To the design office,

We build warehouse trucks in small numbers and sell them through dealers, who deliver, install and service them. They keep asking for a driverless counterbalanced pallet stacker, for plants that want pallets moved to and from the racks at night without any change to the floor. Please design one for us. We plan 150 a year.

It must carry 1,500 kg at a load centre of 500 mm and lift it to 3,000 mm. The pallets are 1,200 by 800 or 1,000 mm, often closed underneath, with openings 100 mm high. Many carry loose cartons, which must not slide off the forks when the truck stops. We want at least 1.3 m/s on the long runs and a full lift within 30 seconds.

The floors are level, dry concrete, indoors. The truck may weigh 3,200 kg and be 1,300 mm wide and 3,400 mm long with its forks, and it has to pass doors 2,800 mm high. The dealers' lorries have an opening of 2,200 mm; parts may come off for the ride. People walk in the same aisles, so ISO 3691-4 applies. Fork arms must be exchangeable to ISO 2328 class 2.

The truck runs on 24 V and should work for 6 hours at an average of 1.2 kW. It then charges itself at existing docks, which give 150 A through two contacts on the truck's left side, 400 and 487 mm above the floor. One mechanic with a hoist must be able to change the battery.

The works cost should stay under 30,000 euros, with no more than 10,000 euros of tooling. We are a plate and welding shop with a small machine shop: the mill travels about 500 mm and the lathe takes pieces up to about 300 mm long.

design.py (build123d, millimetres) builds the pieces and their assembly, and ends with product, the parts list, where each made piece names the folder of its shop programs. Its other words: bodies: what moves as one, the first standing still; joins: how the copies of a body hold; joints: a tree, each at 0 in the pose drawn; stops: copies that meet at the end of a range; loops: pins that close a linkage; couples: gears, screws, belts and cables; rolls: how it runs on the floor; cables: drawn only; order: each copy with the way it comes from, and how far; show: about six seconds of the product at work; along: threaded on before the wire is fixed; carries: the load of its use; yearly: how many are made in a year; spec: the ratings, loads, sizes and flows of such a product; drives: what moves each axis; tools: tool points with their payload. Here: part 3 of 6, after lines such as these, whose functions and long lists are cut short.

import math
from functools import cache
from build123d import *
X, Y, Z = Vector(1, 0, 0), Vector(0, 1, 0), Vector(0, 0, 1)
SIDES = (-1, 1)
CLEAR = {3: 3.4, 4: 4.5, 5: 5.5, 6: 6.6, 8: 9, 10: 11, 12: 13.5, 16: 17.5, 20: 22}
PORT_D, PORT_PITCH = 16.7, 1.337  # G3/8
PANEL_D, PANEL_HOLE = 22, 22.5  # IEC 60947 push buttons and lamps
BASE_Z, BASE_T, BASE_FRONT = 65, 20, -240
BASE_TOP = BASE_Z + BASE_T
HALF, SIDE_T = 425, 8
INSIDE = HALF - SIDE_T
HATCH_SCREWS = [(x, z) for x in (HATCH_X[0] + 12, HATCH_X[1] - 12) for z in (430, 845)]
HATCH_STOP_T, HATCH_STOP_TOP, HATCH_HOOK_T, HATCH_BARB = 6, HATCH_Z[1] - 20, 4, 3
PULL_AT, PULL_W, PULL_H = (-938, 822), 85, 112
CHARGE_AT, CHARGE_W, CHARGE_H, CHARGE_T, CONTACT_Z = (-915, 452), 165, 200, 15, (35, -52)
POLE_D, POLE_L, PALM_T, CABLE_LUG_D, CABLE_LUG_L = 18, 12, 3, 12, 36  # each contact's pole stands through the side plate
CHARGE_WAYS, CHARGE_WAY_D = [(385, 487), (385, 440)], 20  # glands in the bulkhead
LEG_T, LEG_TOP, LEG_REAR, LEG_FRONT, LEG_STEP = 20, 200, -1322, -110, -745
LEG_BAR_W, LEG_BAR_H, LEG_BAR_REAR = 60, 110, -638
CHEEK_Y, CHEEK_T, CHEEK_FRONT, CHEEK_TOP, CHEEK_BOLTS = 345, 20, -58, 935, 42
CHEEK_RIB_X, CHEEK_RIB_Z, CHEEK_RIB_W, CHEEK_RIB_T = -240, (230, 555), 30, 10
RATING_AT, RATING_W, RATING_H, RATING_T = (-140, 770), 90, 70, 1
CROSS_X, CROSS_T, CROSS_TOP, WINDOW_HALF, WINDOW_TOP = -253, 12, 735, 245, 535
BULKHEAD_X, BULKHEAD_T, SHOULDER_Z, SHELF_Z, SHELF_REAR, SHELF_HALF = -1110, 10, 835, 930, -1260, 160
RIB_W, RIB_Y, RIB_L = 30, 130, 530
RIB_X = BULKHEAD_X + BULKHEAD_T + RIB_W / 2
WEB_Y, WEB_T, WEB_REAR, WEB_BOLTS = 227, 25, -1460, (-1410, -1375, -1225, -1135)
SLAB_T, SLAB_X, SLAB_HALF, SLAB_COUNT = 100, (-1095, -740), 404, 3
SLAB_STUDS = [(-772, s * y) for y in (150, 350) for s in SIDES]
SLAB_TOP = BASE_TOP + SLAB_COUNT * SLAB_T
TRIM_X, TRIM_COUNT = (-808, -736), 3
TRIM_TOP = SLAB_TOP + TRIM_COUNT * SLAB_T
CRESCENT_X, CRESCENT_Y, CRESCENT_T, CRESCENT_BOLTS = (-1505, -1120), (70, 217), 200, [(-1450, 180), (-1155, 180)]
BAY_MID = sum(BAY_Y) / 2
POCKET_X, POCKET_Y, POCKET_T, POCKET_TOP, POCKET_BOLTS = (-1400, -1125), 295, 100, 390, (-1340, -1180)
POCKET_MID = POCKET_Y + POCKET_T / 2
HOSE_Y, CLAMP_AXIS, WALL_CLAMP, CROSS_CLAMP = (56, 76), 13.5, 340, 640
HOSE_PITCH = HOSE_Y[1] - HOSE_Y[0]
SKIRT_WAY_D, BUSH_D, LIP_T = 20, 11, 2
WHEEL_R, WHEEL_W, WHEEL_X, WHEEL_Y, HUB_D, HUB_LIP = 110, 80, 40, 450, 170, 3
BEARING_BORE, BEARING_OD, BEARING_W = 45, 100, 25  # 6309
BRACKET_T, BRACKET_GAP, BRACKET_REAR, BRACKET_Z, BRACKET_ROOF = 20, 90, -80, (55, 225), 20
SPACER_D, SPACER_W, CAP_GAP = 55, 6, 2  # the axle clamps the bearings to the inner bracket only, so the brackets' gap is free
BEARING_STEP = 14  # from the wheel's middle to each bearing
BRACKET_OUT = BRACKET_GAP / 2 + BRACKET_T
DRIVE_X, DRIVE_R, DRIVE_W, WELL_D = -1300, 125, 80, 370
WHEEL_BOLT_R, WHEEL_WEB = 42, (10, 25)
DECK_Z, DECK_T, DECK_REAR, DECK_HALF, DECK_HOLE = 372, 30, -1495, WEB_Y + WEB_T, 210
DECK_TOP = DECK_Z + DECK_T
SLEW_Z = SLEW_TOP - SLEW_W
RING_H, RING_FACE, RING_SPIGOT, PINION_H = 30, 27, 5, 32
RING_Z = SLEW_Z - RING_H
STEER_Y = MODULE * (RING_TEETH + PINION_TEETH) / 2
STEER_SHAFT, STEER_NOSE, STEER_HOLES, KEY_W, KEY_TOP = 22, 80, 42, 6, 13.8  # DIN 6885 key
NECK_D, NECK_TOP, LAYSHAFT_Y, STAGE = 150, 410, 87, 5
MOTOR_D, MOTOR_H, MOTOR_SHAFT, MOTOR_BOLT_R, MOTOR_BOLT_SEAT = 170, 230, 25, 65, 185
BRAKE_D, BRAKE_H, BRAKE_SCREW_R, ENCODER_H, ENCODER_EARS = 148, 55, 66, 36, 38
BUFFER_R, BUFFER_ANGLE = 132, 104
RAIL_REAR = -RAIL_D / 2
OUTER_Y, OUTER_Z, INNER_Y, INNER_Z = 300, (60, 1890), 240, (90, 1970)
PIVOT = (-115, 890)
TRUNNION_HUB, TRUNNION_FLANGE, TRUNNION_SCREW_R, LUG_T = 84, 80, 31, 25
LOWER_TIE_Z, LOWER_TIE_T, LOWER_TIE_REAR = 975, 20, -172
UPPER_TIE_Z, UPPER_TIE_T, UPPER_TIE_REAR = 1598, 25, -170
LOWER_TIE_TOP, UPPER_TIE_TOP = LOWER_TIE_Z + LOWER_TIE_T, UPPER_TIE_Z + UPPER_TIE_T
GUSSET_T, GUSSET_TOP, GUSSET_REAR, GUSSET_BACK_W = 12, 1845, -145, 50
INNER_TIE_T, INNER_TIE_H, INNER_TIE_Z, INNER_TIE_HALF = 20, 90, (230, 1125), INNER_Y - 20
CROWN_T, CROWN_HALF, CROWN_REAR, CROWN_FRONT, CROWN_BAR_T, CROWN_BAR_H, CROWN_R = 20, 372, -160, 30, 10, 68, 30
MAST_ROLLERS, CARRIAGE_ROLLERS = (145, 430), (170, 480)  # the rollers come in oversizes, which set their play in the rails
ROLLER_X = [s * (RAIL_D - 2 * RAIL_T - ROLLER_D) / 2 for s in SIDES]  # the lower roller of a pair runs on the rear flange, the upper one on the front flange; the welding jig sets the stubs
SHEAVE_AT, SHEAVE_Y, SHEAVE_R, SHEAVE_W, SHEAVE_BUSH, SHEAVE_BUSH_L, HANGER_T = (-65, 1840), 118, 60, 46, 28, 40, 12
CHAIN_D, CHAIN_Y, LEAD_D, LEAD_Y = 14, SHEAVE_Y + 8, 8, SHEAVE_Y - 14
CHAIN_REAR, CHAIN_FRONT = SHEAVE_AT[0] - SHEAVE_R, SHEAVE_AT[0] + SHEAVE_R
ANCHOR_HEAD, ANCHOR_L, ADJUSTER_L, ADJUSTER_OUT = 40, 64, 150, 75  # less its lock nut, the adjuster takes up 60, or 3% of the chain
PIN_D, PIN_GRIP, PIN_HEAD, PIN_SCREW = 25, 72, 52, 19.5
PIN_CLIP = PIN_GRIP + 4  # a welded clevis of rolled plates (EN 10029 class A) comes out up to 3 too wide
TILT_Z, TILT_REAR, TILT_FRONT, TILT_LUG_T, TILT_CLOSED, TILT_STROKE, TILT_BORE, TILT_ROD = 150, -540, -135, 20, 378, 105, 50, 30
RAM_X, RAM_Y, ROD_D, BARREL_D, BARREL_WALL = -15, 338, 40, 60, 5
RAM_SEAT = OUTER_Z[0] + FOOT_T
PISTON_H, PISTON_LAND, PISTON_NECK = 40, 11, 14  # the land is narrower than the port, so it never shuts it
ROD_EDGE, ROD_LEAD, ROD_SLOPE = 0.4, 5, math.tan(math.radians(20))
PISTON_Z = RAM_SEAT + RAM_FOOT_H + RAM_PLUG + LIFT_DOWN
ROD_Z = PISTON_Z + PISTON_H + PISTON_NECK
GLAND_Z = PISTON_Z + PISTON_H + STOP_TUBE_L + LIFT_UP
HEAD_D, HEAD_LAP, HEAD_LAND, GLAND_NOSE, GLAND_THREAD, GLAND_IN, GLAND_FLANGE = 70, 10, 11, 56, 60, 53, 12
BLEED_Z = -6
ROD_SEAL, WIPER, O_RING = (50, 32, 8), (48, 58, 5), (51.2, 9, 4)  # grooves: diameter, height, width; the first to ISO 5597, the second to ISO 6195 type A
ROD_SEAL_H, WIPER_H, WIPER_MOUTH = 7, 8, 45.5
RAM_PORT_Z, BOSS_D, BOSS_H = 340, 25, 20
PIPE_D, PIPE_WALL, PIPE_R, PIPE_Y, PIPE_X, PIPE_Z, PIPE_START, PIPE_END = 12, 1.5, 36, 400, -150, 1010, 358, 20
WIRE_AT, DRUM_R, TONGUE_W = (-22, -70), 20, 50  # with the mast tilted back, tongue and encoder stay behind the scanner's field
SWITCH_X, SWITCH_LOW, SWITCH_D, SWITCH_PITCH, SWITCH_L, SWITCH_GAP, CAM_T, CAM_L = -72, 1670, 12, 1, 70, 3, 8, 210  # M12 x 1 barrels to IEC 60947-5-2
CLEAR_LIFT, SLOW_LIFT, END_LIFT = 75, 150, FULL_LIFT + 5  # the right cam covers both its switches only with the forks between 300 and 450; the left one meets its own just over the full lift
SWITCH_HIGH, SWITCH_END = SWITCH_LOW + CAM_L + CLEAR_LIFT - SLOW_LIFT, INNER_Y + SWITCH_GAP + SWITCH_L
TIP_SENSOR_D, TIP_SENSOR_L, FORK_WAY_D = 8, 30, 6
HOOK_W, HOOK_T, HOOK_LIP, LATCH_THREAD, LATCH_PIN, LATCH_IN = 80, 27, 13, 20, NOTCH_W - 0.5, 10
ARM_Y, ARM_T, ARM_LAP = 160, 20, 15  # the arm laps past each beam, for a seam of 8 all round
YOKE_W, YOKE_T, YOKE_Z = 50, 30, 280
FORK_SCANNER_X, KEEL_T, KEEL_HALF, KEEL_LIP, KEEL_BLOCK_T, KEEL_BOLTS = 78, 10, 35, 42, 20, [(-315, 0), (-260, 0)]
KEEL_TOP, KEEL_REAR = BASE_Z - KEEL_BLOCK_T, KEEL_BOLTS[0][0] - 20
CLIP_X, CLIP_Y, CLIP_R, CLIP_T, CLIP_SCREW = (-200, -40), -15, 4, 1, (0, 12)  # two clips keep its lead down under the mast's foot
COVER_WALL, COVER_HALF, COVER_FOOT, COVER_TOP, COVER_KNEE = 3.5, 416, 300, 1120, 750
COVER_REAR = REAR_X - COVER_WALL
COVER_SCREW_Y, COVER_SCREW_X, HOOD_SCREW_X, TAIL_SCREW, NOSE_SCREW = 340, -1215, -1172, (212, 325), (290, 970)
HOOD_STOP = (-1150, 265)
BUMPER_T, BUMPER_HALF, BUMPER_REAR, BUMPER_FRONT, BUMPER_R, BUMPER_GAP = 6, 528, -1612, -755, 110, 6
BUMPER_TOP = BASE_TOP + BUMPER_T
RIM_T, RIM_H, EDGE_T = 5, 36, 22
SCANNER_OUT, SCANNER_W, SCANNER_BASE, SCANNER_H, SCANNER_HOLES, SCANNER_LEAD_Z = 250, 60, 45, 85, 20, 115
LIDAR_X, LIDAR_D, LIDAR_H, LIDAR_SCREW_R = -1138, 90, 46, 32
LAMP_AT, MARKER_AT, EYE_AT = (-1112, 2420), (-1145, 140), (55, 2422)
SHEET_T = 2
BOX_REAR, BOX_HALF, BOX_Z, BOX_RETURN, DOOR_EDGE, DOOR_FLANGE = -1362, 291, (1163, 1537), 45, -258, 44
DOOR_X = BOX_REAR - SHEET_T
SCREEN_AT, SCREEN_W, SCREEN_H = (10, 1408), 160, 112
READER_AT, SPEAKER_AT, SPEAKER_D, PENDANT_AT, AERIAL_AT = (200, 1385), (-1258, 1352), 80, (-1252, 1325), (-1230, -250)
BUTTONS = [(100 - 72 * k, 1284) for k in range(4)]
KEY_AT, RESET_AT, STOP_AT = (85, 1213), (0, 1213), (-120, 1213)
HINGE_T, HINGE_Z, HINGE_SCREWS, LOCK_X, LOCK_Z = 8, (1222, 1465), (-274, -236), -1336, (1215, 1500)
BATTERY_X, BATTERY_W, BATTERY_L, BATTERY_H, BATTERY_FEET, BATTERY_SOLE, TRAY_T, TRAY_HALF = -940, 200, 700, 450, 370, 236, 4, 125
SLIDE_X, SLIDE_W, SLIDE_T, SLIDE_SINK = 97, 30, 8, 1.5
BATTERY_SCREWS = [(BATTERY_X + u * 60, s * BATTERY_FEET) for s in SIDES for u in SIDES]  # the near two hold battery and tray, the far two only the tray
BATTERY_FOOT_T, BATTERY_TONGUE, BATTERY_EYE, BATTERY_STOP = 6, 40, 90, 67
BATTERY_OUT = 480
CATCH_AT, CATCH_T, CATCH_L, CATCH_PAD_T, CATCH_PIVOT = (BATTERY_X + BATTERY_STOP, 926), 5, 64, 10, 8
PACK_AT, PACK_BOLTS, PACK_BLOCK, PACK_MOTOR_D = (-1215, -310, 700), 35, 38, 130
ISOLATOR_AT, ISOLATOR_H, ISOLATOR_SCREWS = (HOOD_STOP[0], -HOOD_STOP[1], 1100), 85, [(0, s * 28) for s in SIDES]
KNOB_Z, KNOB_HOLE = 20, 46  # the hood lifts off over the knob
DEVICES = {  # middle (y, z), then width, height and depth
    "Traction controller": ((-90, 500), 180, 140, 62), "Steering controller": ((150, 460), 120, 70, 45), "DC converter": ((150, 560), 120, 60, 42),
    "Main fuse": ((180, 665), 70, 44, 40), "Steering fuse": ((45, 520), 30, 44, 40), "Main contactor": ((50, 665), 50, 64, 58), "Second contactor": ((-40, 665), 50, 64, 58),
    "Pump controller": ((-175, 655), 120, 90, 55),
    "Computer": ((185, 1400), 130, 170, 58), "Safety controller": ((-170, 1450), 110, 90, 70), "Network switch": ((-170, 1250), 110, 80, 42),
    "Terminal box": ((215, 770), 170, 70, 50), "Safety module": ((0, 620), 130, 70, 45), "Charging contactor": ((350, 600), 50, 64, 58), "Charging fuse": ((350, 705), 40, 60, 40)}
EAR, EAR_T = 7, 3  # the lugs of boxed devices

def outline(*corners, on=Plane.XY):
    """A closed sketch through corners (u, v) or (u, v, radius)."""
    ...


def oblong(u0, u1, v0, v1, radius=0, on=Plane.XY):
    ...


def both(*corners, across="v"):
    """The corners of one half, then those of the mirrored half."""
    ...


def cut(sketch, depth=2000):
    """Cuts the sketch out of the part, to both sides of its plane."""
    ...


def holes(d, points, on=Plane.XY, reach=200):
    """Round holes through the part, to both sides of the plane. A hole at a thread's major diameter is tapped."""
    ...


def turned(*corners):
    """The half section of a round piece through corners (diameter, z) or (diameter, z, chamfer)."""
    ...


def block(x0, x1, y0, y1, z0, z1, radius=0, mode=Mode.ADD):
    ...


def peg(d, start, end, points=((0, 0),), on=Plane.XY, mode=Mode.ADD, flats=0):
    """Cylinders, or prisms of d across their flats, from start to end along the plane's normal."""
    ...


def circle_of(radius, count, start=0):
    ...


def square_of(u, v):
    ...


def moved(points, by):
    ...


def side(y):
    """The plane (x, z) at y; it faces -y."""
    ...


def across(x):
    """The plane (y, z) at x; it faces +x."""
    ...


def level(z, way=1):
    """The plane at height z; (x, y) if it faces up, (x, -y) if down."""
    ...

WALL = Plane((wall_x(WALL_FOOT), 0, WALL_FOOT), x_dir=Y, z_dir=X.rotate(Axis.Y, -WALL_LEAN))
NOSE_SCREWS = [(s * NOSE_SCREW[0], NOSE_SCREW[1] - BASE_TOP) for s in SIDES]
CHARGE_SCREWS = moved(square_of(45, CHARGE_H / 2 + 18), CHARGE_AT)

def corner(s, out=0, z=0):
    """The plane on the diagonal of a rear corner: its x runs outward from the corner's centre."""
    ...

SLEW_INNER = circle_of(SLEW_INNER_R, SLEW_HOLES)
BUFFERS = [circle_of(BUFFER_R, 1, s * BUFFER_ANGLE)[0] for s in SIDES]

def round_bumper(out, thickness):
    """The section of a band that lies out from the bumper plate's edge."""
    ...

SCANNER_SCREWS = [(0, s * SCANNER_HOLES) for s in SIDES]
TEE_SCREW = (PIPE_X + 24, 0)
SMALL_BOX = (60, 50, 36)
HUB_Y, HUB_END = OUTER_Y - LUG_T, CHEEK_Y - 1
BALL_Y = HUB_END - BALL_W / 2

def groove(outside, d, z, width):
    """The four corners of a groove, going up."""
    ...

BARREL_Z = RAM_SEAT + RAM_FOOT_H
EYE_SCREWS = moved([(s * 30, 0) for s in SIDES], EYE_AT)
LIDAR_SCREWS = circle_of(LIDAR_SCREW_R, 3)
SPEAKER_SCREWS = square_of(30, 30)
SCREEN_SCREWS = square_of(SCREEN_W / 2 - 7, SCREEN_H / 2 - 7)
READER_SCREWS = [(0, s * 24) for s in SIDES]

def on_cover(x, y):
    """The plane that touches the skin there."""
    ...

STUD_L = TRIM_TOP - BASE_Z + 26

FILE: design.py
@cache
def make_rod_seal():
    outside, height = ROD_SEAL[0], ROD_SEAL_H
    with BuildPart() as seal:
        middle, lip = (ROD_D + outside) / 2, ROD_D - 1.2  # both lips are drawn free
        revolve(turned((lip, 0), (ROD_D + 2, 0), (middle, height / 3), (outside - 2, 0), (outside + 1.2, 0), (outside, height), (ROD_D, height), (lip, height / 2)), axis=Axis.Z)
    return seal.part


@cache
def make_rod_wiper():  # its lip, drawn free, stands out of the gland
    outside, _, foot = WIPER
    with BuildPart() as wiper:
        revolve(turned((ROD_D + 1, 0), (outside, 0), (outside, foot), (WIPER_MOUTH, foot), (ROD_D + 2, WIPER_H), (ROD_D - 1.2, WIPER_H), (ROD_D + 1, foot - 1)), axis=Axis.Z)
    return wiper.part


@cache
def make_bleed_plug():
    with BuildPart() as plug:
        peg(6, -8, 0)
        peg(3, -3, 0, mode=Mode.SUBTRACT, flats=6)
    return plug.part


@cache
def make_gland_o_ring():
    with BuildPart() as ring:
        Torus((O_RING[0] + GLAND_NOSE) / 4, 1.5)
    return ring.part


def tread(bore, radius, width):
    revolve(outline((bore / 2, -width / 2), (radius, -width / 2, 6), (radius, width / 2, 6), (bore / 2, width / 2), on=Plane.XZ), axis=Axis.Z)


@cache
def make_load_tyre():  # its steel band is 0.4 under the hub until pressed on; it is drawn stretched
    with BuildPart() as tyre:
        tread(HUB_D, WHEEL_R, WHEEL_W)
    return tyre.part


DRIVE_RIM = 2 * DRIVE_R - 50
WHEEL_BOLTS = circle_of(WHEEL_BOLT_R, 5)


@cache
def make_drive_tyre():
    with BuildPart() as tyre:
        tread(DRIVE_RIM, DRIVE_R, DRIVE_W)
    return tyre.part


@cache
def make_drive_wheel_centre():
    half, (near, far) = DRIVE_W / 2, WHEEL_WEB
    with BuildPart() as centre:
        revolve(turned((60.1, near), (160, near), (176, -half), (DRIVE_RIM, -half), (DRIVE_RIM, half), (176, half), (170, far), (60.1, far)), axis=Axis.Z)
        holes(CLEAR[12], WHEEL_BOLTS)
    return centre.part


# ---------------------------------------------------------------- bought: drive unit
MOTOR_BOLTS = circle_of(MOTOR_BOLT_R, 4, 45)
BRAKE_SCREWS = circle_of(BRAKE_SCREW_R, 3, 90)
ENCODER_SCREWS = circle_of(ENCODER_EARS, 2, 90)
AXLE = Plane((0, 0, DRIVE_R), x_dir=X, z_dir=Y)
HELICAL_Z, CROWN_WHEEL_R = (265, 283), 75


@cache
def make_gearbox_case():
    lay = [(0, LAYSHAFT_Y)]
    with BuildPart() as case:
        peg(NECK_D, RING_Z, NECK_TOP)
        peg(DECK_HOLE, RING_Z - 20, RING_Z)
        peg(162, 255, RING_Z - 19, lay)
        peg(70, 255, RING_Z - 19)
        peg(72, 180, 256, lay)
        peg(176, 48, 112, on=AXLE)
        peg(96, 112, 128, on=AXLE)
        peg(13, 112, 118, circle_of(76, 8, 22.5), AXLE, flats=6)  # the cover's screws
        for s in SIDES:
            extrude(outline((s * 30, 190), (s * 72, 170), (s * 72, 256), (s * 30, 256), on=side(LAYSHAFT_Y)), amount=6, both=True)
        for d, z0, z1, points in ((149, 262, 286, lay), (MOTOR_SHAFT + 0.1, 200, 262, lay), (36, 176, 204, lay), (34, 262, 286, [(0, 0)]), (MOTOR_SHAFT + 0.1, 286, 340, [(0, 0)]), (40, 340, NECK_TOP, [(0, 0)])):
            peg(d, z0, z1, points, mode=Mode.SUBTRACT)
        for d, y0, y1 in ((50.1, 40, 58), (2 * CROWN_WHEEL_R + 6, 58, 104), (40.1, 104, 120)):
            peg(d, y0, y1, on=AXLE, mode=Mode.SUBTRACT)
        peg(10, RING_Z - 19, RING_Z, SLEW_INNER, mode=Mode.SUBTRACT)
        peg(8, NECK_TOP - 20, NECK_TOP, MOTOR_BOLTS, mode=Mode.SUBTRACT)
    return case.part


@cache
def make_gearbox_wheel_shaft():  # its gears are drawn as pitch cones and cylinders
    web, face = WHEEL_WEB[1], LAYSHAFT_Y - CROWN_WHEEL_R / STAGE - 0.3
    with BuildPart() as shaft:
        revolve(turned((0, web - 13), (60, web - 13, 1), (60, web), (110, web), (110, 45), (50, 45), (50, 58.2), (2 * CROWN_WHEEL_R, 60), (2 * CROWN_WHEEL_R, face), (110, face + 4), (40, face + 4), (40, 119.8), (0, 119.8)), axis=Axis.Z)
        holes(12, WHEEL_BOLTS, level(35), 10)
    return shaft.part


@cache
def make_gearbox_layshaft():
    wheel, pinion, (low, high) = 2 * LAYSHAFT_Y * STAGE / (STAGE + 1) - 0.4, 2 * CROWN_WHEEL_R / STAGE, HELICAL_Z
    with BuildPart() as shaft:
        revolve(turned((0, 180), (pinion - 8, 180), (pinion, 200), (pinion, 203.8), (MOTOR_SHAFT, 203.8), (MOTOR_SHAFT, 262.2), (wheel, low), (wheel, high), (0, high)), axis=Axis.Z)
    return shaft.part


@cache
def make_gearbox_input_pinion():
    pinion = 2 * LAYSHAFT_Y / (STAGE + 1) - 0.4
    with BuildPart() as shaft:
        revolve(turned((0, 264), (pinion, 264), (pinion, 285.8), (MOTOR_SHAFT, 285.8), (MOTOR_SHAFT, 340.2), (36, 340.2), (36, NECK_TOP - 5), (MOTOR_SHAFT, NECK_TOP - 5, 1), (MOTOR_SHAFT, NECK_TOP - 38), (0, NECK_TOP - 38)), axis=Axis.Z)
    return shaft.part


MOTOR_TERMINALS = [(-98, 24 * k, 210) for k in (-1, 0, 1)]


@cache
def make_traction_stator():
    with BuildPart() as motor:
        ribs = [p for z in range(45, 185, 20) for p in groove(MOTOR_D, MOTOR_D - 14, z, 10)]
        revolve(turned((MOTOR_SHAFT + 0.1, 0), (MOTOR_D, 0, 2), *ribs, (MOTOR_D, MOTOR_H, 3), (MOTOR_SHAFT + 0.1, MOTOR_H), (MOTOR_SHAFT + 0.1, 205), (104, 205), (104, 25), (MOTOR_SHAFT + 0.1, 25)), axis=Axis.Z)
        block(80, BUFFER_R + 10, -10, 10, 0, 14, 3)  # meets the steering buffers
        block(-112, -72, -42, 42, 150, 210, 5)  # terminals
        holes(CLEAR[8], MOTOR_BOLTS, reach=300)
        peg(15, MOTOR_BOLT_SEAT, MOTOR_H, MOTOR_BOLTS, mode=Mode.SUBTRACT)
        peg(6, MOTOR_H - 18, MOTOR_H, BRAKE_SCREWS, mode=Mode.SUBTRACT)
    return motor.part


@cache
def make_traction_rotor():
    top = MOTOR_H + BRAKE_H + ENCODER_H - 8
    with BuildPart() as rotor:
        revolve(turned((0, -35), (MOTOR_SHAFT, -35, 1), (MOTOR_SHAFT, 25.2), (36, 25.2), (36, 40), (103, 40), (103, 190), (36, 190), (36, 204.8), (MOTOR_SHAFT, 204.8), (MOTOR_SHAFT, MOTOR_H + 30), (12, MOTOR_H + 30), (12, top, 1), (0, top)), axis=Axis.Z)
    return rotor.part


@cache
def make_brake_body():
    with BuildPart() as brake:
        revolve(turned((112, 0), (BRAKE_D, 0), *groove(BRAKE_D, BRAKE_D - 4, 18, 1), (BRAKE_D, BRAKE_H, 2), (46, BRAKE_H), (46, 10.5), (112, 10.5)), axis=Axis.Z)
        holes(CLEAR[6], BRAKE_SCREWS)
        peg(3, BRAKE_H - 10, BRAKE_H, ENCODER_SCREWS, mode=Mode.SUBTRACT)
    return brake.part


@cache
def make_brake_disc():
    with BuildPart() as disc:
        revolve(turned((MOTOR_SHAFT, 0.2), (108, 0.2), (108, 10.3), (42, 10.3), (42, 25), (MOTOR_SHAFT, 25)), axis=Axis.Z)
    return disc.part


@cache
def make_traction_encoder():
    with BuildPart() as encoder:
        revolve(turned((12.1, 0), (58, 0), (58, ENCODER_H, 2), (0, ENCODER_H), (0, ENCODER_H - 6), (12.1, ENCODER_H - 6)), axis=Axis.Z)
        for s in SIDES:
            block(-6, 6, *sorted((s * 26, s * (ENCODER_EARS + 6))), 0, 2)
        holes(CLEAR[3], ENCODER_SCREWS)
    return encoder.part


PINION_Z = RING_Z - 2
SHAFT_END, SHAFT_SHOULDER = PINION_Z + 0.3 - DECK_TOP, PINION_Z + PINION_H - DECK_TOP
KEY_SEAT, KEY_Z = STEER_SHAFT / 2 - 3.5, (SHAFT_END + 3, SHAFT_END + 28)


@cache
def make_steering_motor():
    with BuildPart() as motor:
        peg(STEER_NOSE, SHAFT_SHOULDER + 3, 0)
        block(-52, 52, -52, 52, 0, 10, 8)
        peg(90, 10, 95)
        block(-35, 35, -35, 35, 95, 215, 10)
        peg(60, 215, 245)
        peg(22, 0, 26, [(0, 190)], Plane.YZ.offset(-60))
        holes(CLEAR[8], square_of(STEER_HOLES, STEER_HOLES), reach=12)
        peg(30.1, SHAFT_SHOULDER, 0, mode=Mode.SUBTRACT)
        peg(50.1, -20, -10, mode=Mode.SUBTRACT)
    return motor.part


@cache
def make_steering_shaft():
    with BuildPart() as shaft:
        revolve(turned((8, SHAFT_END), (STEER_SHAFT - 0.02, SHAFT_END, 0.5), (STEER_SHAFT - 0.02, SHAFT_SHOULDER), (30, SHAFT_SHOULDER), *groove(30, 50, -19.9, 9.8), (30, -1), (0, -1), (0, SHAFT_END + 22), (8, SHAFT_END + 22)), axis=Axis.Z)
        block(KEY_SEAT, 20, -KEY_W / 2, KEY_W / 2, *KEY_Z, mode=Mode.SUBTRACT)
    return shaft.part


@cache
def make_pinion_key():
    with BuildPart() as key:
        block(KEY_SEAT, KEY_SEAT + KEY_W, -KEY_W / 2, KEY_W / 2, *KEY_Z)
    return key.part


@cache
def make_steering_buffer():
    with BuildPart() as buffer:
        revolve(turned((0, -22), (16, -22, 1), (16, 0), (24, 0), (24, 25, 2), (0, 25)), axis=Axis.Z)
        peg(10, 17, 25, mode=Mode.SUBTRACT, flats=6)
    return buffer.part


# ---------------------------------------------------------------- bought: hydraulics and chain ends
PACK_BACK = BULKHEAD_X - PACK_AT[0]
PACK_PORTS, TANK_SCREW_Z = (-35, 15, 65), -PACK_BLOCK - 9
METERING_VALVES, LOCK_VALVE = [(-34, -18), (0, -18), (34, -18), (-18, 18)], (18, 18)  # lowering, tilt forward, tilt back, lift; and the seat valve that the stop circuit shuts


@cache
def make_power_pack():
    with BuildPart() as pack:
        block(-55, PACK_BACK, -55, 55, -PACK_BLOCK, PACK_BLOCK, 3)
        revolve(turned((0, PACK_BLOCK), (100, PACK_BLOCK), (100, 55), (PACK_MOTOR_D, 55), (PACK_MOTOR_D, 200), (PACK_MOTOR_D - 8, 200), (PACK_MOTOR_D - 8, 220, 8), (0, 220)), axis=Axis.Z)  # motor
        peg(32, -112, -55, [*METERING_VALVES, LOCK_VALVE], Plane.YZ)
        peg(19, 0, 28, [(x, 0) for x in PACK_PORTS], side(83), flats=6)
        peg(17, 0, 16, [(15, 0)], side(-55), flats=6)  # relief valve
        peg(98, -PACK_BLOCK - 20, 0)
        for s in SIDES:
            peg(6, *sorted((s * 36, s * 50)), [(0, TANK_SCREW_Z)], Plane.XZ, Mode.SUBTRACT)
        peg(10, PACK_BACK - 24, PACK_BACK, [(s * PACK_BOLTS, 0) for s in SIDES], Plane.YZ, Mode.SUBTRACT)
    return pack.part


@cache
def make_oil_tank():
    top = -PACK_BLOCK
    with BuildPart() as tank:
        revolve(turned((0, top - 248), (190, top - 248, 14), (190, top - 20, 10), (104, top - 20), (104, top), (98, top), (98, top - 23), (184, top - 23, 9), (184, top - 245, 13), (0, top - 245)), axis=Axis.Z)
        neck = Plane((-80, 0, top - 50), x_dir=Y, z_dir=Z.rotate(Axis.Y, -58))  # the filler and its breather cap stand out behind the valves
        peg(28, 0, 85, on=neck)
        peg(38, 85, 100, on=neck)
        peg(22, 0, 85, on=neck, mode=Mode.SUBTRACT)
        holes(CLEAR[6], [(0, TANK_SCREW_Z)], Plane.XZ)
    return tank.part


TILT_PORTS = ((80, -HOSE_Y[0]), (100 + TILT_STROKE, HOSE_Y[0]))


def eye(x, way, reach=30):
    peg(50, -15, 15, [(x, 0)], Plane.XZ)
    block(*sorted((x, x + way * reach)), -15, 15, -20, 20)

@cache
def make_tilt_barrel():
    with BuildPart() as barrel:
        peg(60, 54, 165 + TILT_STROKE, on=Plane.YZ)
        eye(0, 1, 55)
        for x, y in TILT_PORTS:  # elbows with holding valves
            block(x - 12, x + 22, *sorted((y * 0.45, y * 1.2)), -13, 13, 2)
        peg(TILT_BORE, 66, 110 + TILT_STROKE, on=Plane.YZ, mode=Mode.SUBTRACT)
        peg(TILT_ROD + 0.1, 100, 320, on=Plane.YZ, mode=Mode.SUBTRACT)
        holes(PIN_D + 0.1, [(0, 0)], Plane.XZ)
    return barrel.part


@cache
def make_tilt_rod():
    with BuildPart() as rod:
        peg(TILT_BORE - 0.1, 66 - TILT_CLOSED, 110 - TILT_CLOSED, on=Plane.YZ)
        peg(TILT_ROD, 80 - TILT_CLOSED, -28, on=Plane.YZ)
        eye(0, -1)
        holes(PIN_D + 0.1, [(0, 0)], Plane.XZ)
    return rod.part


BOSS_Y = RAM_Y + BARREL_D / 2


@cache
def make_ram_elbow():
    out, socket = PIPE_Y - BOSS_Y - BOSS_H, PIPE_START - RAM_PORT_Z
    up = Plane((0, 0, out), x_dir=X, z_dir=Y)
    with BuildPart() as elbow:
        peg(PORT_D, -10, 0)
        block(-12, 12, -12, 13, 0, out + 11, 3)
        peg(22, 13, socket + 14, on=up, flats=6)
        peg(PIPE_D, socket, socket + 14, on=up, mode=Mode.SUBTRACT)
        peg(9, 0, socket, on=up, mode=Mode.SUBTRACT)
        peg(9, -10, out + 4, mode=Mode.SUBTRACT)
    return elbow.part


TEE_PORT, TEE_H = LOWER_TIE_REAR - 18 - PIPE_X, 2 * (PIPE_Z - LOWER_TIE_TOP)


@cache
def make_oil_tee():
    with BuildPart() as tee:
        block(TEE_PORT - 13, 36, -15, 15, -TEE_H / 2, TEE_H / 2, 3)
        peg(22, -PIPE_END - 14, PIPE_END + 14, on=Plane.XZ, flats=6)
        peg(20, -TEE_H / 2 - 24, 0, [(TEE_PORT, 0)], flats=6)
        for s in SIDES:
            peg(PIPE_D, *sorted((s * PIPE_END, s * 40)), on=Plane.XZ, mode=Mode.SUBTRACT)
        holes(9, [(0, 0)], Plane.XZ)
        peg(9, TEE_PORT - 4, 0, on=Plane.YZ, mode=Mode.SUBTRACT)
        peg(8, -50, 0, [(TEE_PORT, 0)], mode=Mode.SUBTRACT)
        holes(CLEAR[8], [(TEE_SCREW[0] - PIPE_X, 0)])
    return tee.part


@cache
def make_chain_anchor(length):
    with BuildPart() as anchor:
        peg(16, -length, 0)
        block(-12, 12, -12, 12, 0, ANCHOR_HEAD, 3)
        peg(6, -14, 14, [(0, ANCHOR_HEAD - 12)], Plane.XZ)
    return anchor.part


TENSIONER_H = 130


@cache
def make_cable_tensioner():  # its sprung grip keeps a cable taut on the sheave while the chains stretch
    with BuildPart() as tensioner:
        revolve(turned((LEAD_D + 1, -18), (16, -18, 1), (16, 0), (22, 0), (22, TENSIONER_H, 3), (LEAD_D + 1, TENSIONER_H)), axis=Axis.Z)
    return tensioner.part


@cache
def make_fork_latch():
    with BuildPart() as latch:
        revolve(turned((0, -HOOK_T - LATCH_IN), (LATCH_PIN, -HOOK_T - LATCH_IN, 1), (LATCH_PIN, -20), (LATCH_THREAD, -20), (LATCH_THREAD, 0), (10, 0), (10, 16), (25, 20), (25, 28, 3), (0, 28)), axis=Axis.Z)
        peg(24, 0, 8, flats=6)
    return latch.part


# ---------------------------------------------------------------- bought: electrics
def housing(width, height, depth):
    """A boxed device on a foot with two lugs; z points away from what it is screwed to."""
    block(-width / 2 - 2 * EAR, width / 2 + 2 * EAR, -min(height / 2, 20), min(height / 2, 20), 0, EAR_T, 3)
    block(-width / 2, width / 2, -height / 2, height / 2, 0, depth, 4)
    holes(CLEAR[5], [(s * (width / 2 + EAR), 0) for s in SIDES])


@cache
def make_device(name):
    _, width, height, depth = DEVICES[name]
    with BuildPart() as device:
        housing(width, height, depth - 8)
        if "contactor" in name or "fuse" in name:  # the coil, and two studs
            peg(min(width, height) - 14, depth - 8, depth, [(0, -6 * (width < height))])
            peg(8, depth - 8, depth, [(s * (width / 2 - 8), height / 2 - 8) for s in SIDES], flats=6)
        else:  # cooling ribs, and a row of plugs
            with Locations((0, -10, depth - 4)), GridLocations(14, 0, int(width // 14) - 1, 1):
                Box(4, height - 30, 8)
            block(12 - width / 2, width / 2 - 12, height / 2 - 18, height / 2 - 4, depth - 8, depth)
    return device.part


@cache
def make_junction_box():
    with BuildPart() as box:
        housing(*SMALL_BOX)
        chamfer(box.edges().group_by(Axis.Z)[-1], 2)
    return box.part


@cache
def make_height_encoder():
    with BuildPart() as encoder:
        housing(*SMALL_BOX)
        peg(2 * DRUM_R + 4, -SMALL_BOX[1] / 2 + 3, SMALL_BOX[1] / 2 - 3, [(0, SMALL_BOX[2])], Plane.XZ)  # the wire's drum
        peg(10, SMALL_BOX[2] - 1, SMALL_BOX[2] + 32, [(DRUM_R, 0)])
    return encoder.part


@cache
def make_wire_eye():
    with BuildPart() as end:
        revolve(turned((0, -8), (5, -8), (5, 0), (10, 0), (10, 14, 3), (0, 14)), axis=Axis.Z)
    return end.part


@cache
def make_pallet_camera():
    with BuildPart() as camera:
        housing(*SMALL_BOX)
        peg(16, SMALL_BOX[2], SMALL_BOX[2] + 4, [(s * 16, 0) for s in SIDES])
    return camera.part


@cache
def make_mast_switch():  # it is screwed in until its cam passes 3 from its face, and locked by its nut; the inner mast's ties pass out of its range
    with BuildPart() as switch:
        peg(SWITCH_D, -SWITCH_L, 0)
    return switch.part


@cache
def make_tip_sensor():
    with BuildPart() as sensor:
        peg(TIP_SENSOR_D, -TIP_SENSOR_L, 0)
    return sensor.part


@cache
def make_safety_scanner():
    with BuildPart() as scanner:
        block(-SCANNER_W / 2, SCANNER_W / 2, -SCANNER_W / 2, SCANNER_W / 2, 0, SCANNER_BASE, 6)
        revolve(turned((0, SCANNER_BASE), (46, SCANNER_BASE), (56, SCANNER_H - 9), (58, SCANNER_H - 9), (58, SCANNER_H, 2), (0, SCANNER_H)), axis=Axis.Z)
        peg(5, 0, 10, SCANNER_SCREWS, mode=Mode.SUBTRACT)
    return scanner.part


@cache
def make_contact_edge():
    with BuildPart() as edge:
        extrude(round_bumper(RIM_T, EDGE_T), amount=RIM_H)
        fillet([e for z in (0, -1) for e in edge.edges().group_by(Axis.Z)[z] if abs(e.center().Y) > BUMPER_HALF + EDGE_T], 15)
    return edge.part


@cache
def make_navigation_lidar():
    with BuildPart() as lidar:
        revolve(turned((0, 0), (LIDAR_D, 0), (LIDAR_D, 10), (LIDAR_D - 6, 10), (LIDAR_D - 6, LIDAR_H - 8), (LIDAR_D, LIDAR_H - 8), (LIDAR_D, LIDAR_H, 3), (0, LIDAR_H)), axis=Axis.Z)
        peg(4, 0, 9, LIDAR_SCREWS, mode=Mode.SUBTRACT)
    return lidar.part


@cache
def make_obstacle_camera():
    with BuildPart() as camera:
        block(-40, 40, -18, 18, -30, 0, 6)
        revolve(turned((0, 0), (27, 0), (27, 7, 2), (0, 7)), axis=Axis.Z)
        peg(4, -9, 0, moved(EYE_SCREWS, (-EYE_AT[0], -EYE_AT[1])), mode=Mode.SUBTRACT)
    return camera.part


BARREL_L = 30


def panel_device(*front):
    """A 22 mm device: its threaded barrel goes through the panel, its front stands on z = 0."""
    revolve(turned((0, -BARREL_L), (PANEL_D, -BARREL_L, 1), (PANEL_D, 0), *front, (0, front[-1][1])), axis=Axis.Z)


@cache
def make_push_button():
    with BuildPart() as button:
        panel_device((30, 0), (30, 9, 2), (23, 9), (23, 7), (21, 7), (21, 11, 1))
    return button.part


@cache
def make_key_switch():
    with BuildPart() as switch:
        panel_device((30, 0), (30, 12, 2))
        block(-1.5, 1.5, -11, 11, 12, 32)
    return switch.part


@cache
def make_lamp():
    with BuildPart() as lamp:
        panel_device((46, 0), (46, 6), (40, 12), (24, 16))
    return lamp.part


@cache
def make_stop_button_body():
    with BuildPart() as body:
        panel_device((46, 0), (46, 2), (30, 2), (30, 13, 1))
    return body.part


@cache
def make_stop_button_head():
    with BuildPart() as head:
        revolve(outline((0, 13), (9, 13), (9, 19), (20, 19, 1.5), (20, 35, 9), (0, 35), on=Plane.XZ), axis=Axis.Z)
    return head.part


@cache
def make_isolator_body():
    with BuildPart() as body:
        block(-25, 25, -34, 34, -ISOLATOR_H, 0, 5)
        revolve(turned((0, 0), (14, 0), (14, KNOB_Z - 8), (KNOB_HOLE - 3, KNOB_Z - 8), (KNOB_HOLE - 3, KNOB_Z + 4, 1), (30, KNOB_Z + 4), (30, KNOB_Z + 13, 1), (0, KNOB_Z + 13)), axis=Axis.Z)
        peg(5, -10, 0, ISOLATOR_SCREWS, mode=Mode.SUBTRACT)
    return body.part


@cache
def make_marker_lamp():
    with BuildPart() as lamp:
        panel_device((32, 0), (32, 6), (16, 6), (16, 40))
        with Locations(Location((0, 0, 50), (0, 35, 0))):
            add(Solid.revolve(turned((0, -26), (56, -26, 10), (56, 26, 2), (46, 26), (46, 23), (0, 23)), 360, Axis.Z))
    return lamp.part


@cache
def make_aerial():
    with BuildPart() as aerial:
        panel_device((28, 0), (28, 8, 3), (8, 8), (5, 110))
    return aerial.part


@cache
def make_cable_gland():
    with BuildPart() as gland:
        revolve(turned((7, -10), (PANEL_D, -10), (PANEL_D, 0), (28, 0), (28, 6), (22, 6), (22, 20, 4), (7, 20)), axis=Axis.Z)
    return gland.part


@cache
def make_charging_gland():
    with BuildPart() as gland:
        revolve(turned((0, -9), (CHARGE_WAY_D, -9, 0.7), (CHARGE_WAY_D, 0), (23, 0), (23, 27, 4), (0, 27)), axis=Axis.Z)
        for z0, z1 in ((0, 6), (8, 17)):
            peg(25, z0, z1, flats=6)
        holes(CABLE_LUG_D + 0.2, [(0, 0)])
    return gland.part


@cache
def make_grommet(hole, wall):
    with BuildPart() as grommet:
        revolve(turned((hole - 5, -wall - LIP_T), (hole, -wall - LIP_T), (1.1 * hole, -wall), (hole, -wall), (hole, 0), (hole + 6, 0), (hole + 6, LIP_T), (hole - 5, LIP_T)), axis=Axis.Z)
    return grommet.part


@cache
def make_cable_bush(bore):
    with BuildPart() as bush:
        revolve(turned((bore, -18), (BUSH_D + 0.4, -18, 0.5), (BUSH_D + 0.4, 0), (15, 0), (15, LIP_T), (bore, LIP_T)), axis=Axis.Z)
    return bush.part


@cache
def make_hose_clamp():  # its halves are drawn as one
    with BuildPart() as clamp:
        block(-18, 18, -15, 15, 0, 2 * CLAMP_AXIS, 2)
        holes(12, [(s * HOSE_PITCH / 2, CLAMP_AXIS) for s in SIDES], Plane.XZ)
        holes(CLEAR[6], [(0, 0)])
    return clamp.part


@cache
def make_cable_clip():
    with BuildPart() as clip:
        peg(2 * CLIP_R, -6, 6, [(0, CLIP_R)], Plane.YZ)
        block(-6, 6, 0, CLIP_SCREW[1] + 6, 0, 2 * CLIP_T)
        holes(2 * (CLIP_R - CLIP_T), [(0, CLIP_R)], Plane.YZ)
        holes(CLEAR[5], [CLIP_SCREW])
    return clip.part


@cache
def make_screen_case():
    with BuildPart() as case:
        block(-SCREEN_W / 2, SCREEN_W / 2, -SCREEN_H / 2, SCREEN_H / 2, 0, 9, 5)
        block(15 - SCREEN_W / 2, SCREEN_W / 2 - 15, 15 - SCREEN_H / 2, SCREEN_H / 2 - 15, -32, 0, 4)
        block(12 - SCREEN_W / 2, SCREEN_W / 2 - 12, 12 - SCREEN_H / 2, SCREEN_H / 2 - 12, 7, 9, mode=Mode.SUBTRACT)
        peg(4, 0, 7, SCREEN_SCREWS, mode=Mode.SUBTRACT)
    return case.part


@cache
def make_screen_glass():
    with BuildPart() as glass:
        block(12 - SCREEN_W / 2, SCREEN_W / 2 - 12, 12 - SCREEN_H / 2, SCREEN_H / 2 - 12, 7, 8.5)
    return glass.part


@cache
def make_card_reader():
    with BuildPart() as reader:
        block(-32, 32, -39, 39, 0, 24, 5)
        chamfer(reader.edges().group_by(Axis.Z)[-1], 3)
        peg(4, 0, 9, READER_SCREWS, mode=Mode.SUBTRACT)
    return reader.part


@cache
def make_speaker():
    with BuildPart() as speaker:
        revolve(turned((0, -28), (40, -28), (58, -6), (58, 0), (SPEAKER_D, 0), (SPEAKER_D, 3), *[p for d in (68, 52, 36, 20) for p in ((d, 3), (d, 6), (d - 8, 6), (d - 8, 3))], (0, 3)), axis=Axis.Z)
        peg(14, 0, 3, SPEAKER_SCREWS)
        holes(CLEAR[4], SPEAKER_SCREWS)
    return speaker.part


PENDANT_DROP, PENDANT_OUT, MAGNET_H = 170, 30, 6


@cache
def make_pendant():
    with BuildPart() as pendant:
        extrude(oblong(-44, 44, -48, 48, 16), amount=62)
        fillet(pendant.edges().group_by(Axis.Z)[-1], 8)
        loft([oblong(-half, half, PENDANT_OUT - deep, PENDANT_OUT + deep, 12, on=side(y)) for y, half, deep in ((-35, 33, 24), (-PENDANT_DROP, 20, 17))])
        peg(16, 62, 65, square_of(18, 18))
        peg(6, 0, 12, mode=Mode.SUBTRACT)
    return pendant.part


@cache
def make_pendant_magnet():
    with BuildPart() as magnet:
        peg(42, -MAGNET_H, 0)
        peg(6, 0, 10)
    return magnet.part


def hinge_leaf(screws, foot, knuckles):
    way, points = math.copysign(1, screws), [(screws, s * 22) for s in SIDES]
    block(*sorted((way * 6.2, screws + way * 8)), -35, 35, foot, HINGE_T, 2)
    for y0, y1 in knuckles:
        block(*sorted((0, way * 9)), y0, y1, 2, HINGE_T)
        peg(12, -y1, -y0, [(0, HINGE_T)], Plane.XZ)
    holes(CLEAR[4], points)
    peg(8.5, 4, HINGE_T, points, mode=Mode.SUBTRACT)


@cache
def make_hinge_base():
    with BuildPart() as base:
        hinge_leaf(HINGE_SCREWS[0] - DOOR_EDGE, -SHEET_T, [(-35, -17.1), (17.1, 35)])
        peg(5, -20, 20, [(0, HINGE_T)], Plane.XZ)
    return base.part


@cache
def make_hinge_leaf():
    with BuildPart() as leaf:
        hinge_leaf(HINGE_SCREWS[1] - DOOR_EDGE, 0, [(-17, 17)])
        holes(5.1, [(0, HINGE_T)], Plane.XZ)
    return leaf.part


@cache
def make_hatch_pull():
    with BuildPart() as pull:
        block(-PULL_W / 2, PULL_W / 2, -PULL_H / 2, PULL_H / 2, 0, 2, 8)
        block(9 - PULL_W / 2, PULL_W / 2 - 9, 15 - PULL_H / 2, PULL_H / 2 - 15, -18, 0, 6)
        block(11 - PULL_W / 2, PULL_W / 2 - 11, 17 - PULL_H / 2, PULL_H / 2 - 17, -16, 2, 4, Mode.SUBTRACT)
        block(10 - PULL_W / 2, PULL_W / 2 - 10, -12, PULL_H / 2 - 16, -2, 1)
        holes(CLEAR[4], [(0, s * (PULL_H / 2 - 7)) for s in SIDES])
    return pull.part


@cache
def make_charging_plate():
    contact = make_charging_contact()
    with BuildPart() as plate:
        block(-CHARGE_W / 2, CHARGE_W / 2, -CHARGE_H / 2, CHARGE_H / 2, 0, CHARGE_T, 5)
        for u, v in moved(CHARGE_SCREWS, (-CHARGE_AT[0], -CHARGE_AT[1])):
            block(u - 12, u + 12, *sorted((v * 0.8, v * 1.1)), 0, 4, 3)
            holes(CLEAR[6], [(u, v)])
        for v in CONTACT_Z:
            with Locations((0, v)):
                add(contact, mode=Mode.SUBTRACT)
            holes(POLE_D, [(0, v)])
    return plate.part


@cache
def make_charging_contact():
    with BuildPart() as contact:
        block(-62, 62, -15, 15, CHARGE_T - 5, CHARGE_T + 2)
        block(-66, 66, -19, 19, CHARGE_T - 8, CHARGE_T - 5)
        chamfer(contact.edges().group_by(Axis.Z)[-1], 1.5)
        peg(POLE_D, -POLE_L, CHARGE_T - 8)
        peg(8, -POLE_L, 16 - POLE_L, mode=Mode.SUBTRACT)
    return contact.part


@cache
def make_cable_lug():
    with BuildPart() as lug:
        block(-POLE_D / 2, 18, -POLE_D / 2, POLE_D / 2, 0, PALM_T, 6)
        peg(CABLE_LUG_D + 0.4, 14, CABLE_LUG_L, [(0, CABLE_LUG_D / 2)], Plane.YZ)
        holes(8.4, [(0, 0)])
    return lug.part


PLUG_Y, PLUG_H = -300, 30  # just inside the hatch


@cache
def make_battery():
    end, foot, stop = BATTERY_L / 2, SLIDE_X - SLIDE_W / 2 - 4, BATTERY_OUT - INSIDE + CATCH_PAD_T + CATCH_T
    with BuildPart() as battery:
        block(-BATTERY_W / 2, BATTERY_W / 2, -end, end, 0, BATTERY_H, 6)
        block(-BATTERY_SOLE / 2, BATTERY_SOLE / 2, -end, end, 0, BATTERY_FOOT_T, 6)
        block(-foot, foot, -BATTERY_FEET - 16, 10 - end, -SLIDE_T, BATTERY_FOOT_T, 6)
        extrude(outline(*both((BATTERY_TONGUE, end - 1), (BATTERY_TONGUE, end + 8), (BATTERY_TONGUE - 10, end + 30), across="u")), amount=BATTERY_FOOT_T)
        block(-50, 50, PLUG_Y - 45, PLUG_Y + 45, BATTERY_H, BATTERY_H + PLUG_H, 5)
        block(-50, 50, -end - 30, -end, 300, 312, 0)  # grip
        cut(oblong(-43, 43, -end - 20, -end - 1, on=level(306)), 10)
        for x in (-BATTERY_EYE, BATTERY_EYE):  # lifting eyes, abreast of its centre of mass
            block(x - 5, x + 5, -25, 25, BATTERY_H, BATTERY_H + PLUG_H)
            holes(16, [(0, BATTERY_H + 14)], across(x), 6)
        block(BATTERY_STOP - 5, BATTERY_STOP + 5, stop, stop + 40, BATTERY_H, BATTERY_H + PLUG_H)  # meets the catch
        holes(CLEAR[10], moved(BATTERY_SCREWS[:2], (-BATTERY_X, 0)), reach=10)
    return battery.part


# ---------------------------------------------------------------- where each copy stands; of a pair, the right one comes first
def at(x, y, z, way=Z, x_dir=None):
    """A place whose z points that way."""
    return Plane((x, y, z), x_dir=x_dir or (-Y if abs(way.X) > 0.9 else X), z_dir=way).location


def flanks(inner, thickness):
    """A pair of plates drawn in (x, z), their inner faces that far from the middle."""
    return [side(-inner).location, side(inner + thickness).location]


def pair(x, y, z, way=None):
    """One on each side; z points outward, or that way."""
    return [at(x, s * y, z, way or Y * s) for s in SIDES]


def on(places, points, z=0, way=1):
    """Points (x, y) of these places, at their height z; with way -1 they point down."""
    return [place * at(u, v, z, Z * way) for place in places for u, v in points]


def rearward(x, points):
    return [at(x, y, z, -X) for y, z in points]


HERE = Location()
STEER = Pos(DRIVE_X, 0, 0)
MOTOR = STEER * Pos(Z=NECK_TOP)
BRAKE = MOTOR * Pos(Z=MOTOR_H)
STEER_MOTOR = STEER * Pos(0, STEER_Y, DECK_TOP)
WHEELS = pair(WHEEL_X, WHEEL_Y, WHEEL_R)
WHEEL_BEARINGS = [wheel * Pos(Z=z) for wheel in WHEELS for z in (-BEARING_STEP - BEARING_W, BEARING_STEP)]
STUBS = [at(x, s * y, z, Y * s) for y, heights in ((INNER_Y, MAST_ROLLERS), (ARM_Y + ARM_T, CARRIAGE_ROLLERS)) for s in SIDES for x, z in zip(ROLLER_X, heights)]
HANGER_Y = SHEAVE_Y - PIN_GRIP / 2
PINS = [at(TILT_REAR, -PIN_GRIP / 2, TILT_Z, Y), at(TILT_FRONT, -PIN_GRIP / 2, TILT_Z, Y), *[at(SHEAVE_AT[0], s * HANGER_Y, SHEAVE_AT[1], Y * s, X * -s) for s in SIDES]]
ADJUSTERS, ANCHORS = pair(CHAIN_REAR, CHAIN_Y, UPPER_TIE_TOP, Z), pair(CHAIN_FRONT, CHAIN_Y, YOKE_Z + YOKE_T, Z)
CORNERS = [corner(s, SCANNER_OUT, BUMPER_TOP).location for s in SIDES]
FORK_SCANNER = Pos(FORK_SCANNER_X, 0, KEEL_TOP)
CATCH = at(CATCH_AT[0], -INSIDE, CATCH_AT[1], Y, -X)
DOOR_BUTTONS = rearward(DOOR_X, [*BUTTONS, RESET_AT])
STOPS = [*rearward(DOOR_X, [STOP_AT]), on_cover(*HOOD_STOP).location]
HINGES = [at(DOOR_X, DOOR_EDGE, z, -X, Y) for z in HINGE_Z]
CHARGER = at(CHARGE_AT[0], HALF, CHARGE_AT[1], Y, -X)
POLES = on([CHARGER], [(0, v) for v in CONTACT_Z], -POLE_L, -1)
PENDANT = at(PENDANT_AT[0], BOX_HALF + MAGNET_H, PENDANT_AT[1], Y, -X)
COVER_SEATS = rearward(COVER_REAR, [(s * TAIL_SCREW[0], TAIL_SCREW[1]) for s in SIDES]) + [on_cover(COVER_SCREW_X, s * COVER_SCREW_Y).location for s in SIDES]
HOOD_SEATS = on([WALL.location], NOSE_SCREWS, COVER_WALL) + [on_cover(HOOD_SCREW_X, s * COVER_SCREW_Y).location for s in SIDES]
rams = lambda z, way=Z: pair(RAM_X, RAM_Y, z, way)
rails = lambda y, z: [Location((0, s * y, z), (0, 0, 90 + 90 * s)) for s in SIDES]
lying = lambda x, z: at(x, 0, z, -Y)

PLACES = {
    "Base plate": [Pos(Z=BASE_Z)],
    "Right side plate": flanks(INSIDE, SIDE_T)[:1],
    "Left side plate": flanks(INSIDE, SIDE_T)[1:],
    "Hatch stop": [at(HATCH_SCREWS[0][0], 6 - INSIDE, 0, -Y), at(HATCH_SCREWS[2][0], -INSIDE, 0, Y, -X)],
    "Battery hatch": [side(-INSIDE).location],
    "Hatch hook": [at(x + s * HATCH_HOOK_T / 2 - HATCH_HOOK_T / 2, -INSIDE, HATCH_STOP_TOP + 0.5, X, Y) for s, (x, _) in zip(SIDES, HATCH_SCREWS[::2])],
    "Hatch pull": [at(PULL_AT[0], -HALF, PULL_AT[1], -Y)],
    "Skirt": [HERE],
    "Front wall": [WALL.offset(-SIDE_T).location],
    "Bulkhead": [HERE],
    "Post rib": pair(RIB_X, RIB_Y, SHELF_Z, Z),
    "Deck web": flanks(WEB_Y, WEB_T),
    "Drive deck": [STEER * Pos(Z=DECK_Z)],
    "Leg plate": flanks(HALF, LEG_T),
    "Leg bar": [at(LEG_BAR_REAR, s * (HALF - LEG_BAR_W / 2), BASE_TOP + LEG_BAR_H / 2, X) for s in SIDES],
    "Leg end": [at(LEG_FRONT, s * WHEEL_Y, 0, X * s, Y * s) * Pos(Z=min(0, s) * (BRACKET_REAR - LEG_FRONT)) for s in SIDES],
    "Wheel bracket": flanks(WHEEL_Y - BRACKET_OUT, BRACKET_T),
    "Outer wheel bracket": flanks(WHEEL_Y + BRACKET_GAP / 2, BRACKET_T),
    "Wheel roof": pair(0, WHEEL_Y, BRACKET_Z[1], Z),
    "Mast cheek": flanks(CHEEK_Y, CHEEK_T),
    "Cheek rib": pair(CHEEK_RIB_X, CHEEK_Y + CHEEK_T + CHEEK_RIB_T / 2, 0, Z),
    "Rating plate": [at(RATING_AT[0], CHEEK_Y + CHEEK_T, RATING_AT[1], Y, -X)],
    "Cross plate": [across(CROSS_X).location],
    "Base lug": [Pos(TILT_REAR, 0, TILT_Z) * place for place in flanks(PIN_GRIP / 2 - TILT_LUG_T, TILT_LUG_T)],
    "Lug bridge": [lying(TILT_REAR, BASE_TOP), lying(TILT_FRONT, RAM_SEAT)],
    "Scanner keel": [HERE],
    "Keel block": [Pos(Z=KEEL_TOP)],
    "Cover stay": pair(0, COVER_SCREW_Y, 0, Z),
    "Isolator bracket": [Pos(Y=ISOLATOR_AT[1])],
    "Isolator body": [Pos(ISOLATOR_AT)],
    "Isolator knob": [Pos(ISOLATOR_AT) * Pos(Z=KNOB_Z)],
    "Ballast slab": [Pos(Z=BASE_TOP + k * SLAB_T) for k in range(SLAB_COUNT)],
    "Trim ballast": [Pos(Z=SLAB_TOP + k * SLAB_T) for k in range(TRIM_COUNT)],
    "Well ballast": [at(0, 0, BASE_TOP + CRESCENT_T, -Z), Pos(Z=BASE_TOP)],
    "Ballast stud": on([HERE], SLAB_STUDS, BASE_Z + STUD_L),
    "Ballast washer": on([HERE], SLAB_STUDS, TRIM_TOP),
    "Ballast nut": on([HERE], SLAB_STUDS, TRIM_TOP + 3),
    "Bay ballast": pair(0, BAY_MID, BASE_TOP, Z),
    "Rear ballast": flanks(POCKET_Y, POCKET_T),
    "Tip pad": pair(POCKET_BOLTS[0], POCKET_MID, BASE_Z, -Z),
    "Tread plate": [Pos(Z=BASE_TOP + SLAB_T)],
    "Wheel hub": WHEELS,
    "Load tyre": WHEELS,
    "Wheel axle": WHEELS,
    "Wheel bearing inner ring": WHEEL_BEARINGS,
    "Wheel bearing outer ring": WHEEL_BEARINGS,
    "Bearing sleeve": on(WHEELS, [(0, 0)], -BEARING_STEP),
    "Wheel spacer": on(WHEELS, [(0, 0)], -BEARING_STEP - BEARING_W - SPACER_W),
    "Support washer": on(WHEELS, [(0, 0)], BEARING_STEP + BEARING_W),
    "Axle nut": on(WHEELS, [(0, 0)], -BRACKET_OUT, -1),
    "Slewing bearing outer ring": [STEER * Pos(Z=SLEW_Z)],
    "Slewing bearing inner ring": [STEER * Pos(Z=SLEW_Z)],
    "Ring gear": [STEER * Pos(Z=RING_Z)],
    "Gearbox case": [STEER],
    "Gearbox wheel shaft": [STEER * AXLE.location],
    "Gearbox layshaft": [STEER * Pos(Y=LAYSHAFT_Y)],
    "Gearbox input pinion": [STEER],
    "Drive wheel centre": [STEER * AXLE.location],
    "Drive tyre": [STEER * AXLE.location],
    "Traction stator": [MOTOR],
    "Traction rotor": [MOTOR],
    "Brake body": [BRAKE],
    "Brake disc": [BRAKE],
    "Traction encoder": [BRAKE * Pos(Z=BRAKE_H)],
    "Steering motor": [STEER_MOTOR],
    "Steering shaft": [STEER_MOTOR],
    "Pinion key": [STEER_MOTOR],
    "Steering pinion": [STEER * Pos(0, STEER_Y, PINION_Z)],
    "Pinion washer": [STEER * at(0, STEER_Y, PINION_Z, -Z)],
    "Steering buffer": on([STEER], BUFFERS, DECK_TOP),
    "Power pack": [Pos(PACK_AT)],
    "Oil tank": [Pos(PACK_AT)],
    "Tilt barrel": [Pos(TILT_REAR, 0, TILT_Z)],
    "Tilt rod": [Pos(TILT_FRONT, 0, TILT_Z)],
    "Pivot pin": PINS,
    "Pin circlip": on(PINS, [(0, 0)], PIN_CLIP + 0.05),
    "Outer rail": rails(OUTER_Y, OUTER_Z[0]),
    "Mast foot": [Pos(Z=OUTER_Z[0])],
    "Mast lug": [Pos(TILT_FRONT, 0, TILT_Z) * place for place in flanks(PIN_GRIP / 2 - TILT_LUG_T, TILT_LUG_T)],
    "Lower tie": [Pos(Z=LOWER_TIE_Z)],
    "Upper tie": [Pos(Z=UPPER_TIE_Z)],
    "Tie gusset": flanks(OUTER_Y - GUSSET_T, GUSSET_T),
    "Gusset back": pair(GUSSET_REAR - GUSSET_T, OUTER_Y - GUSSET_T / 2, 0, Z),
    "Trunnion lug": flanks(HUB_Y, LUG_T),
    "Trunnion hub": pair(PIVOT[0], HUB_Y, PIVOT[1]),
    "Trunnion ring": pair(PIVOT[0], BALL_Y, PIVOT[1]),
    "Trunnion ball": pair(PIVOT[0], BALL_Y, PIVOT[1]),
    "Trunnion pin": pair(PIVOT[0], CHEEK_Y + CHEEK_T, PIVOT[1]),
    "Ram foot": rams(RAM_SEAT),
    "Ram barrel": [Location((RAM_X, s * RAM_Y, BARREL_Z), (0, 0, 90 - 90 * s)) for s in SIDES],
    "Ram head": rams(GLAND_Z),
    "Port boss": pair(RAM_X, BOSS_Y, RAM_PORT_Z),
    "Ram gland": rams(GLAND_Z),
    "Bleed plug": pair(RAM_X + HEAD_D / 2, RAM_Y, GLAND_Z + BLEED_Z, X),
    "Rod bush": rams(GLAND_Z + 1),

    "Rod seal": rams(GLAND_Z + ROD_SEAL[1] + (ROD_SEAL[2] - ROD_SEAL_H) / 2),
    "Rod wiper": rams(GLAND_Z + WIPER[1]),
    "Gland O-ring": rams(GLAND_Z + O_RING[1] + O_RING[2] / 2),
    "Ram rod": rams(ROD_Z),
    "Rod cone": rams(INNER_Z[1] - ROD_LEAD),
    "Ram piston": rams(PISTON_Z),
    "Stop tube": rams(PISTON_Z + PISTON_H),
    "Ram clamp": [Location((RAM_X, s * RAM_Y, UPPER_TIE_Z), (0, 0, 90 - 90 * s)) for s in SIDES],
    "Ram elbow": [at(RAM_X, s * (BOSS_Y + BOSS_H), RAM_PORT_Z, Y * s, X * -s) for s in SIDES],
    "Right oil pipe": [HERE],
    "Left oil pipe": [HERE],
    "Oil tee": [Pos(PIPE_X, 0, PIPE_Z)],
    "Inner rail": rails(INNER_Y, INNER_Z[0]),
    "Inner tie": [lying(RAIL_REAR - INNER_TIE_T / 2, z) for z in INNER_TIE_Z],
    "Switch cam": [Pos(RAIL_REAR, s * (INNER_Y - CAM_T / 2), z) for s, z in zip(SIDES, (SWITCH_LOW - SLOW_LIFT, SWITCH_HIGH - END_LIFT - CAM_L))],
    "Crown plate": [Pos(Z=INNER_Z[1])],
    "Crown bar": [Pos(Z=INNER_Z[1] - CROWN_BAR_H)],
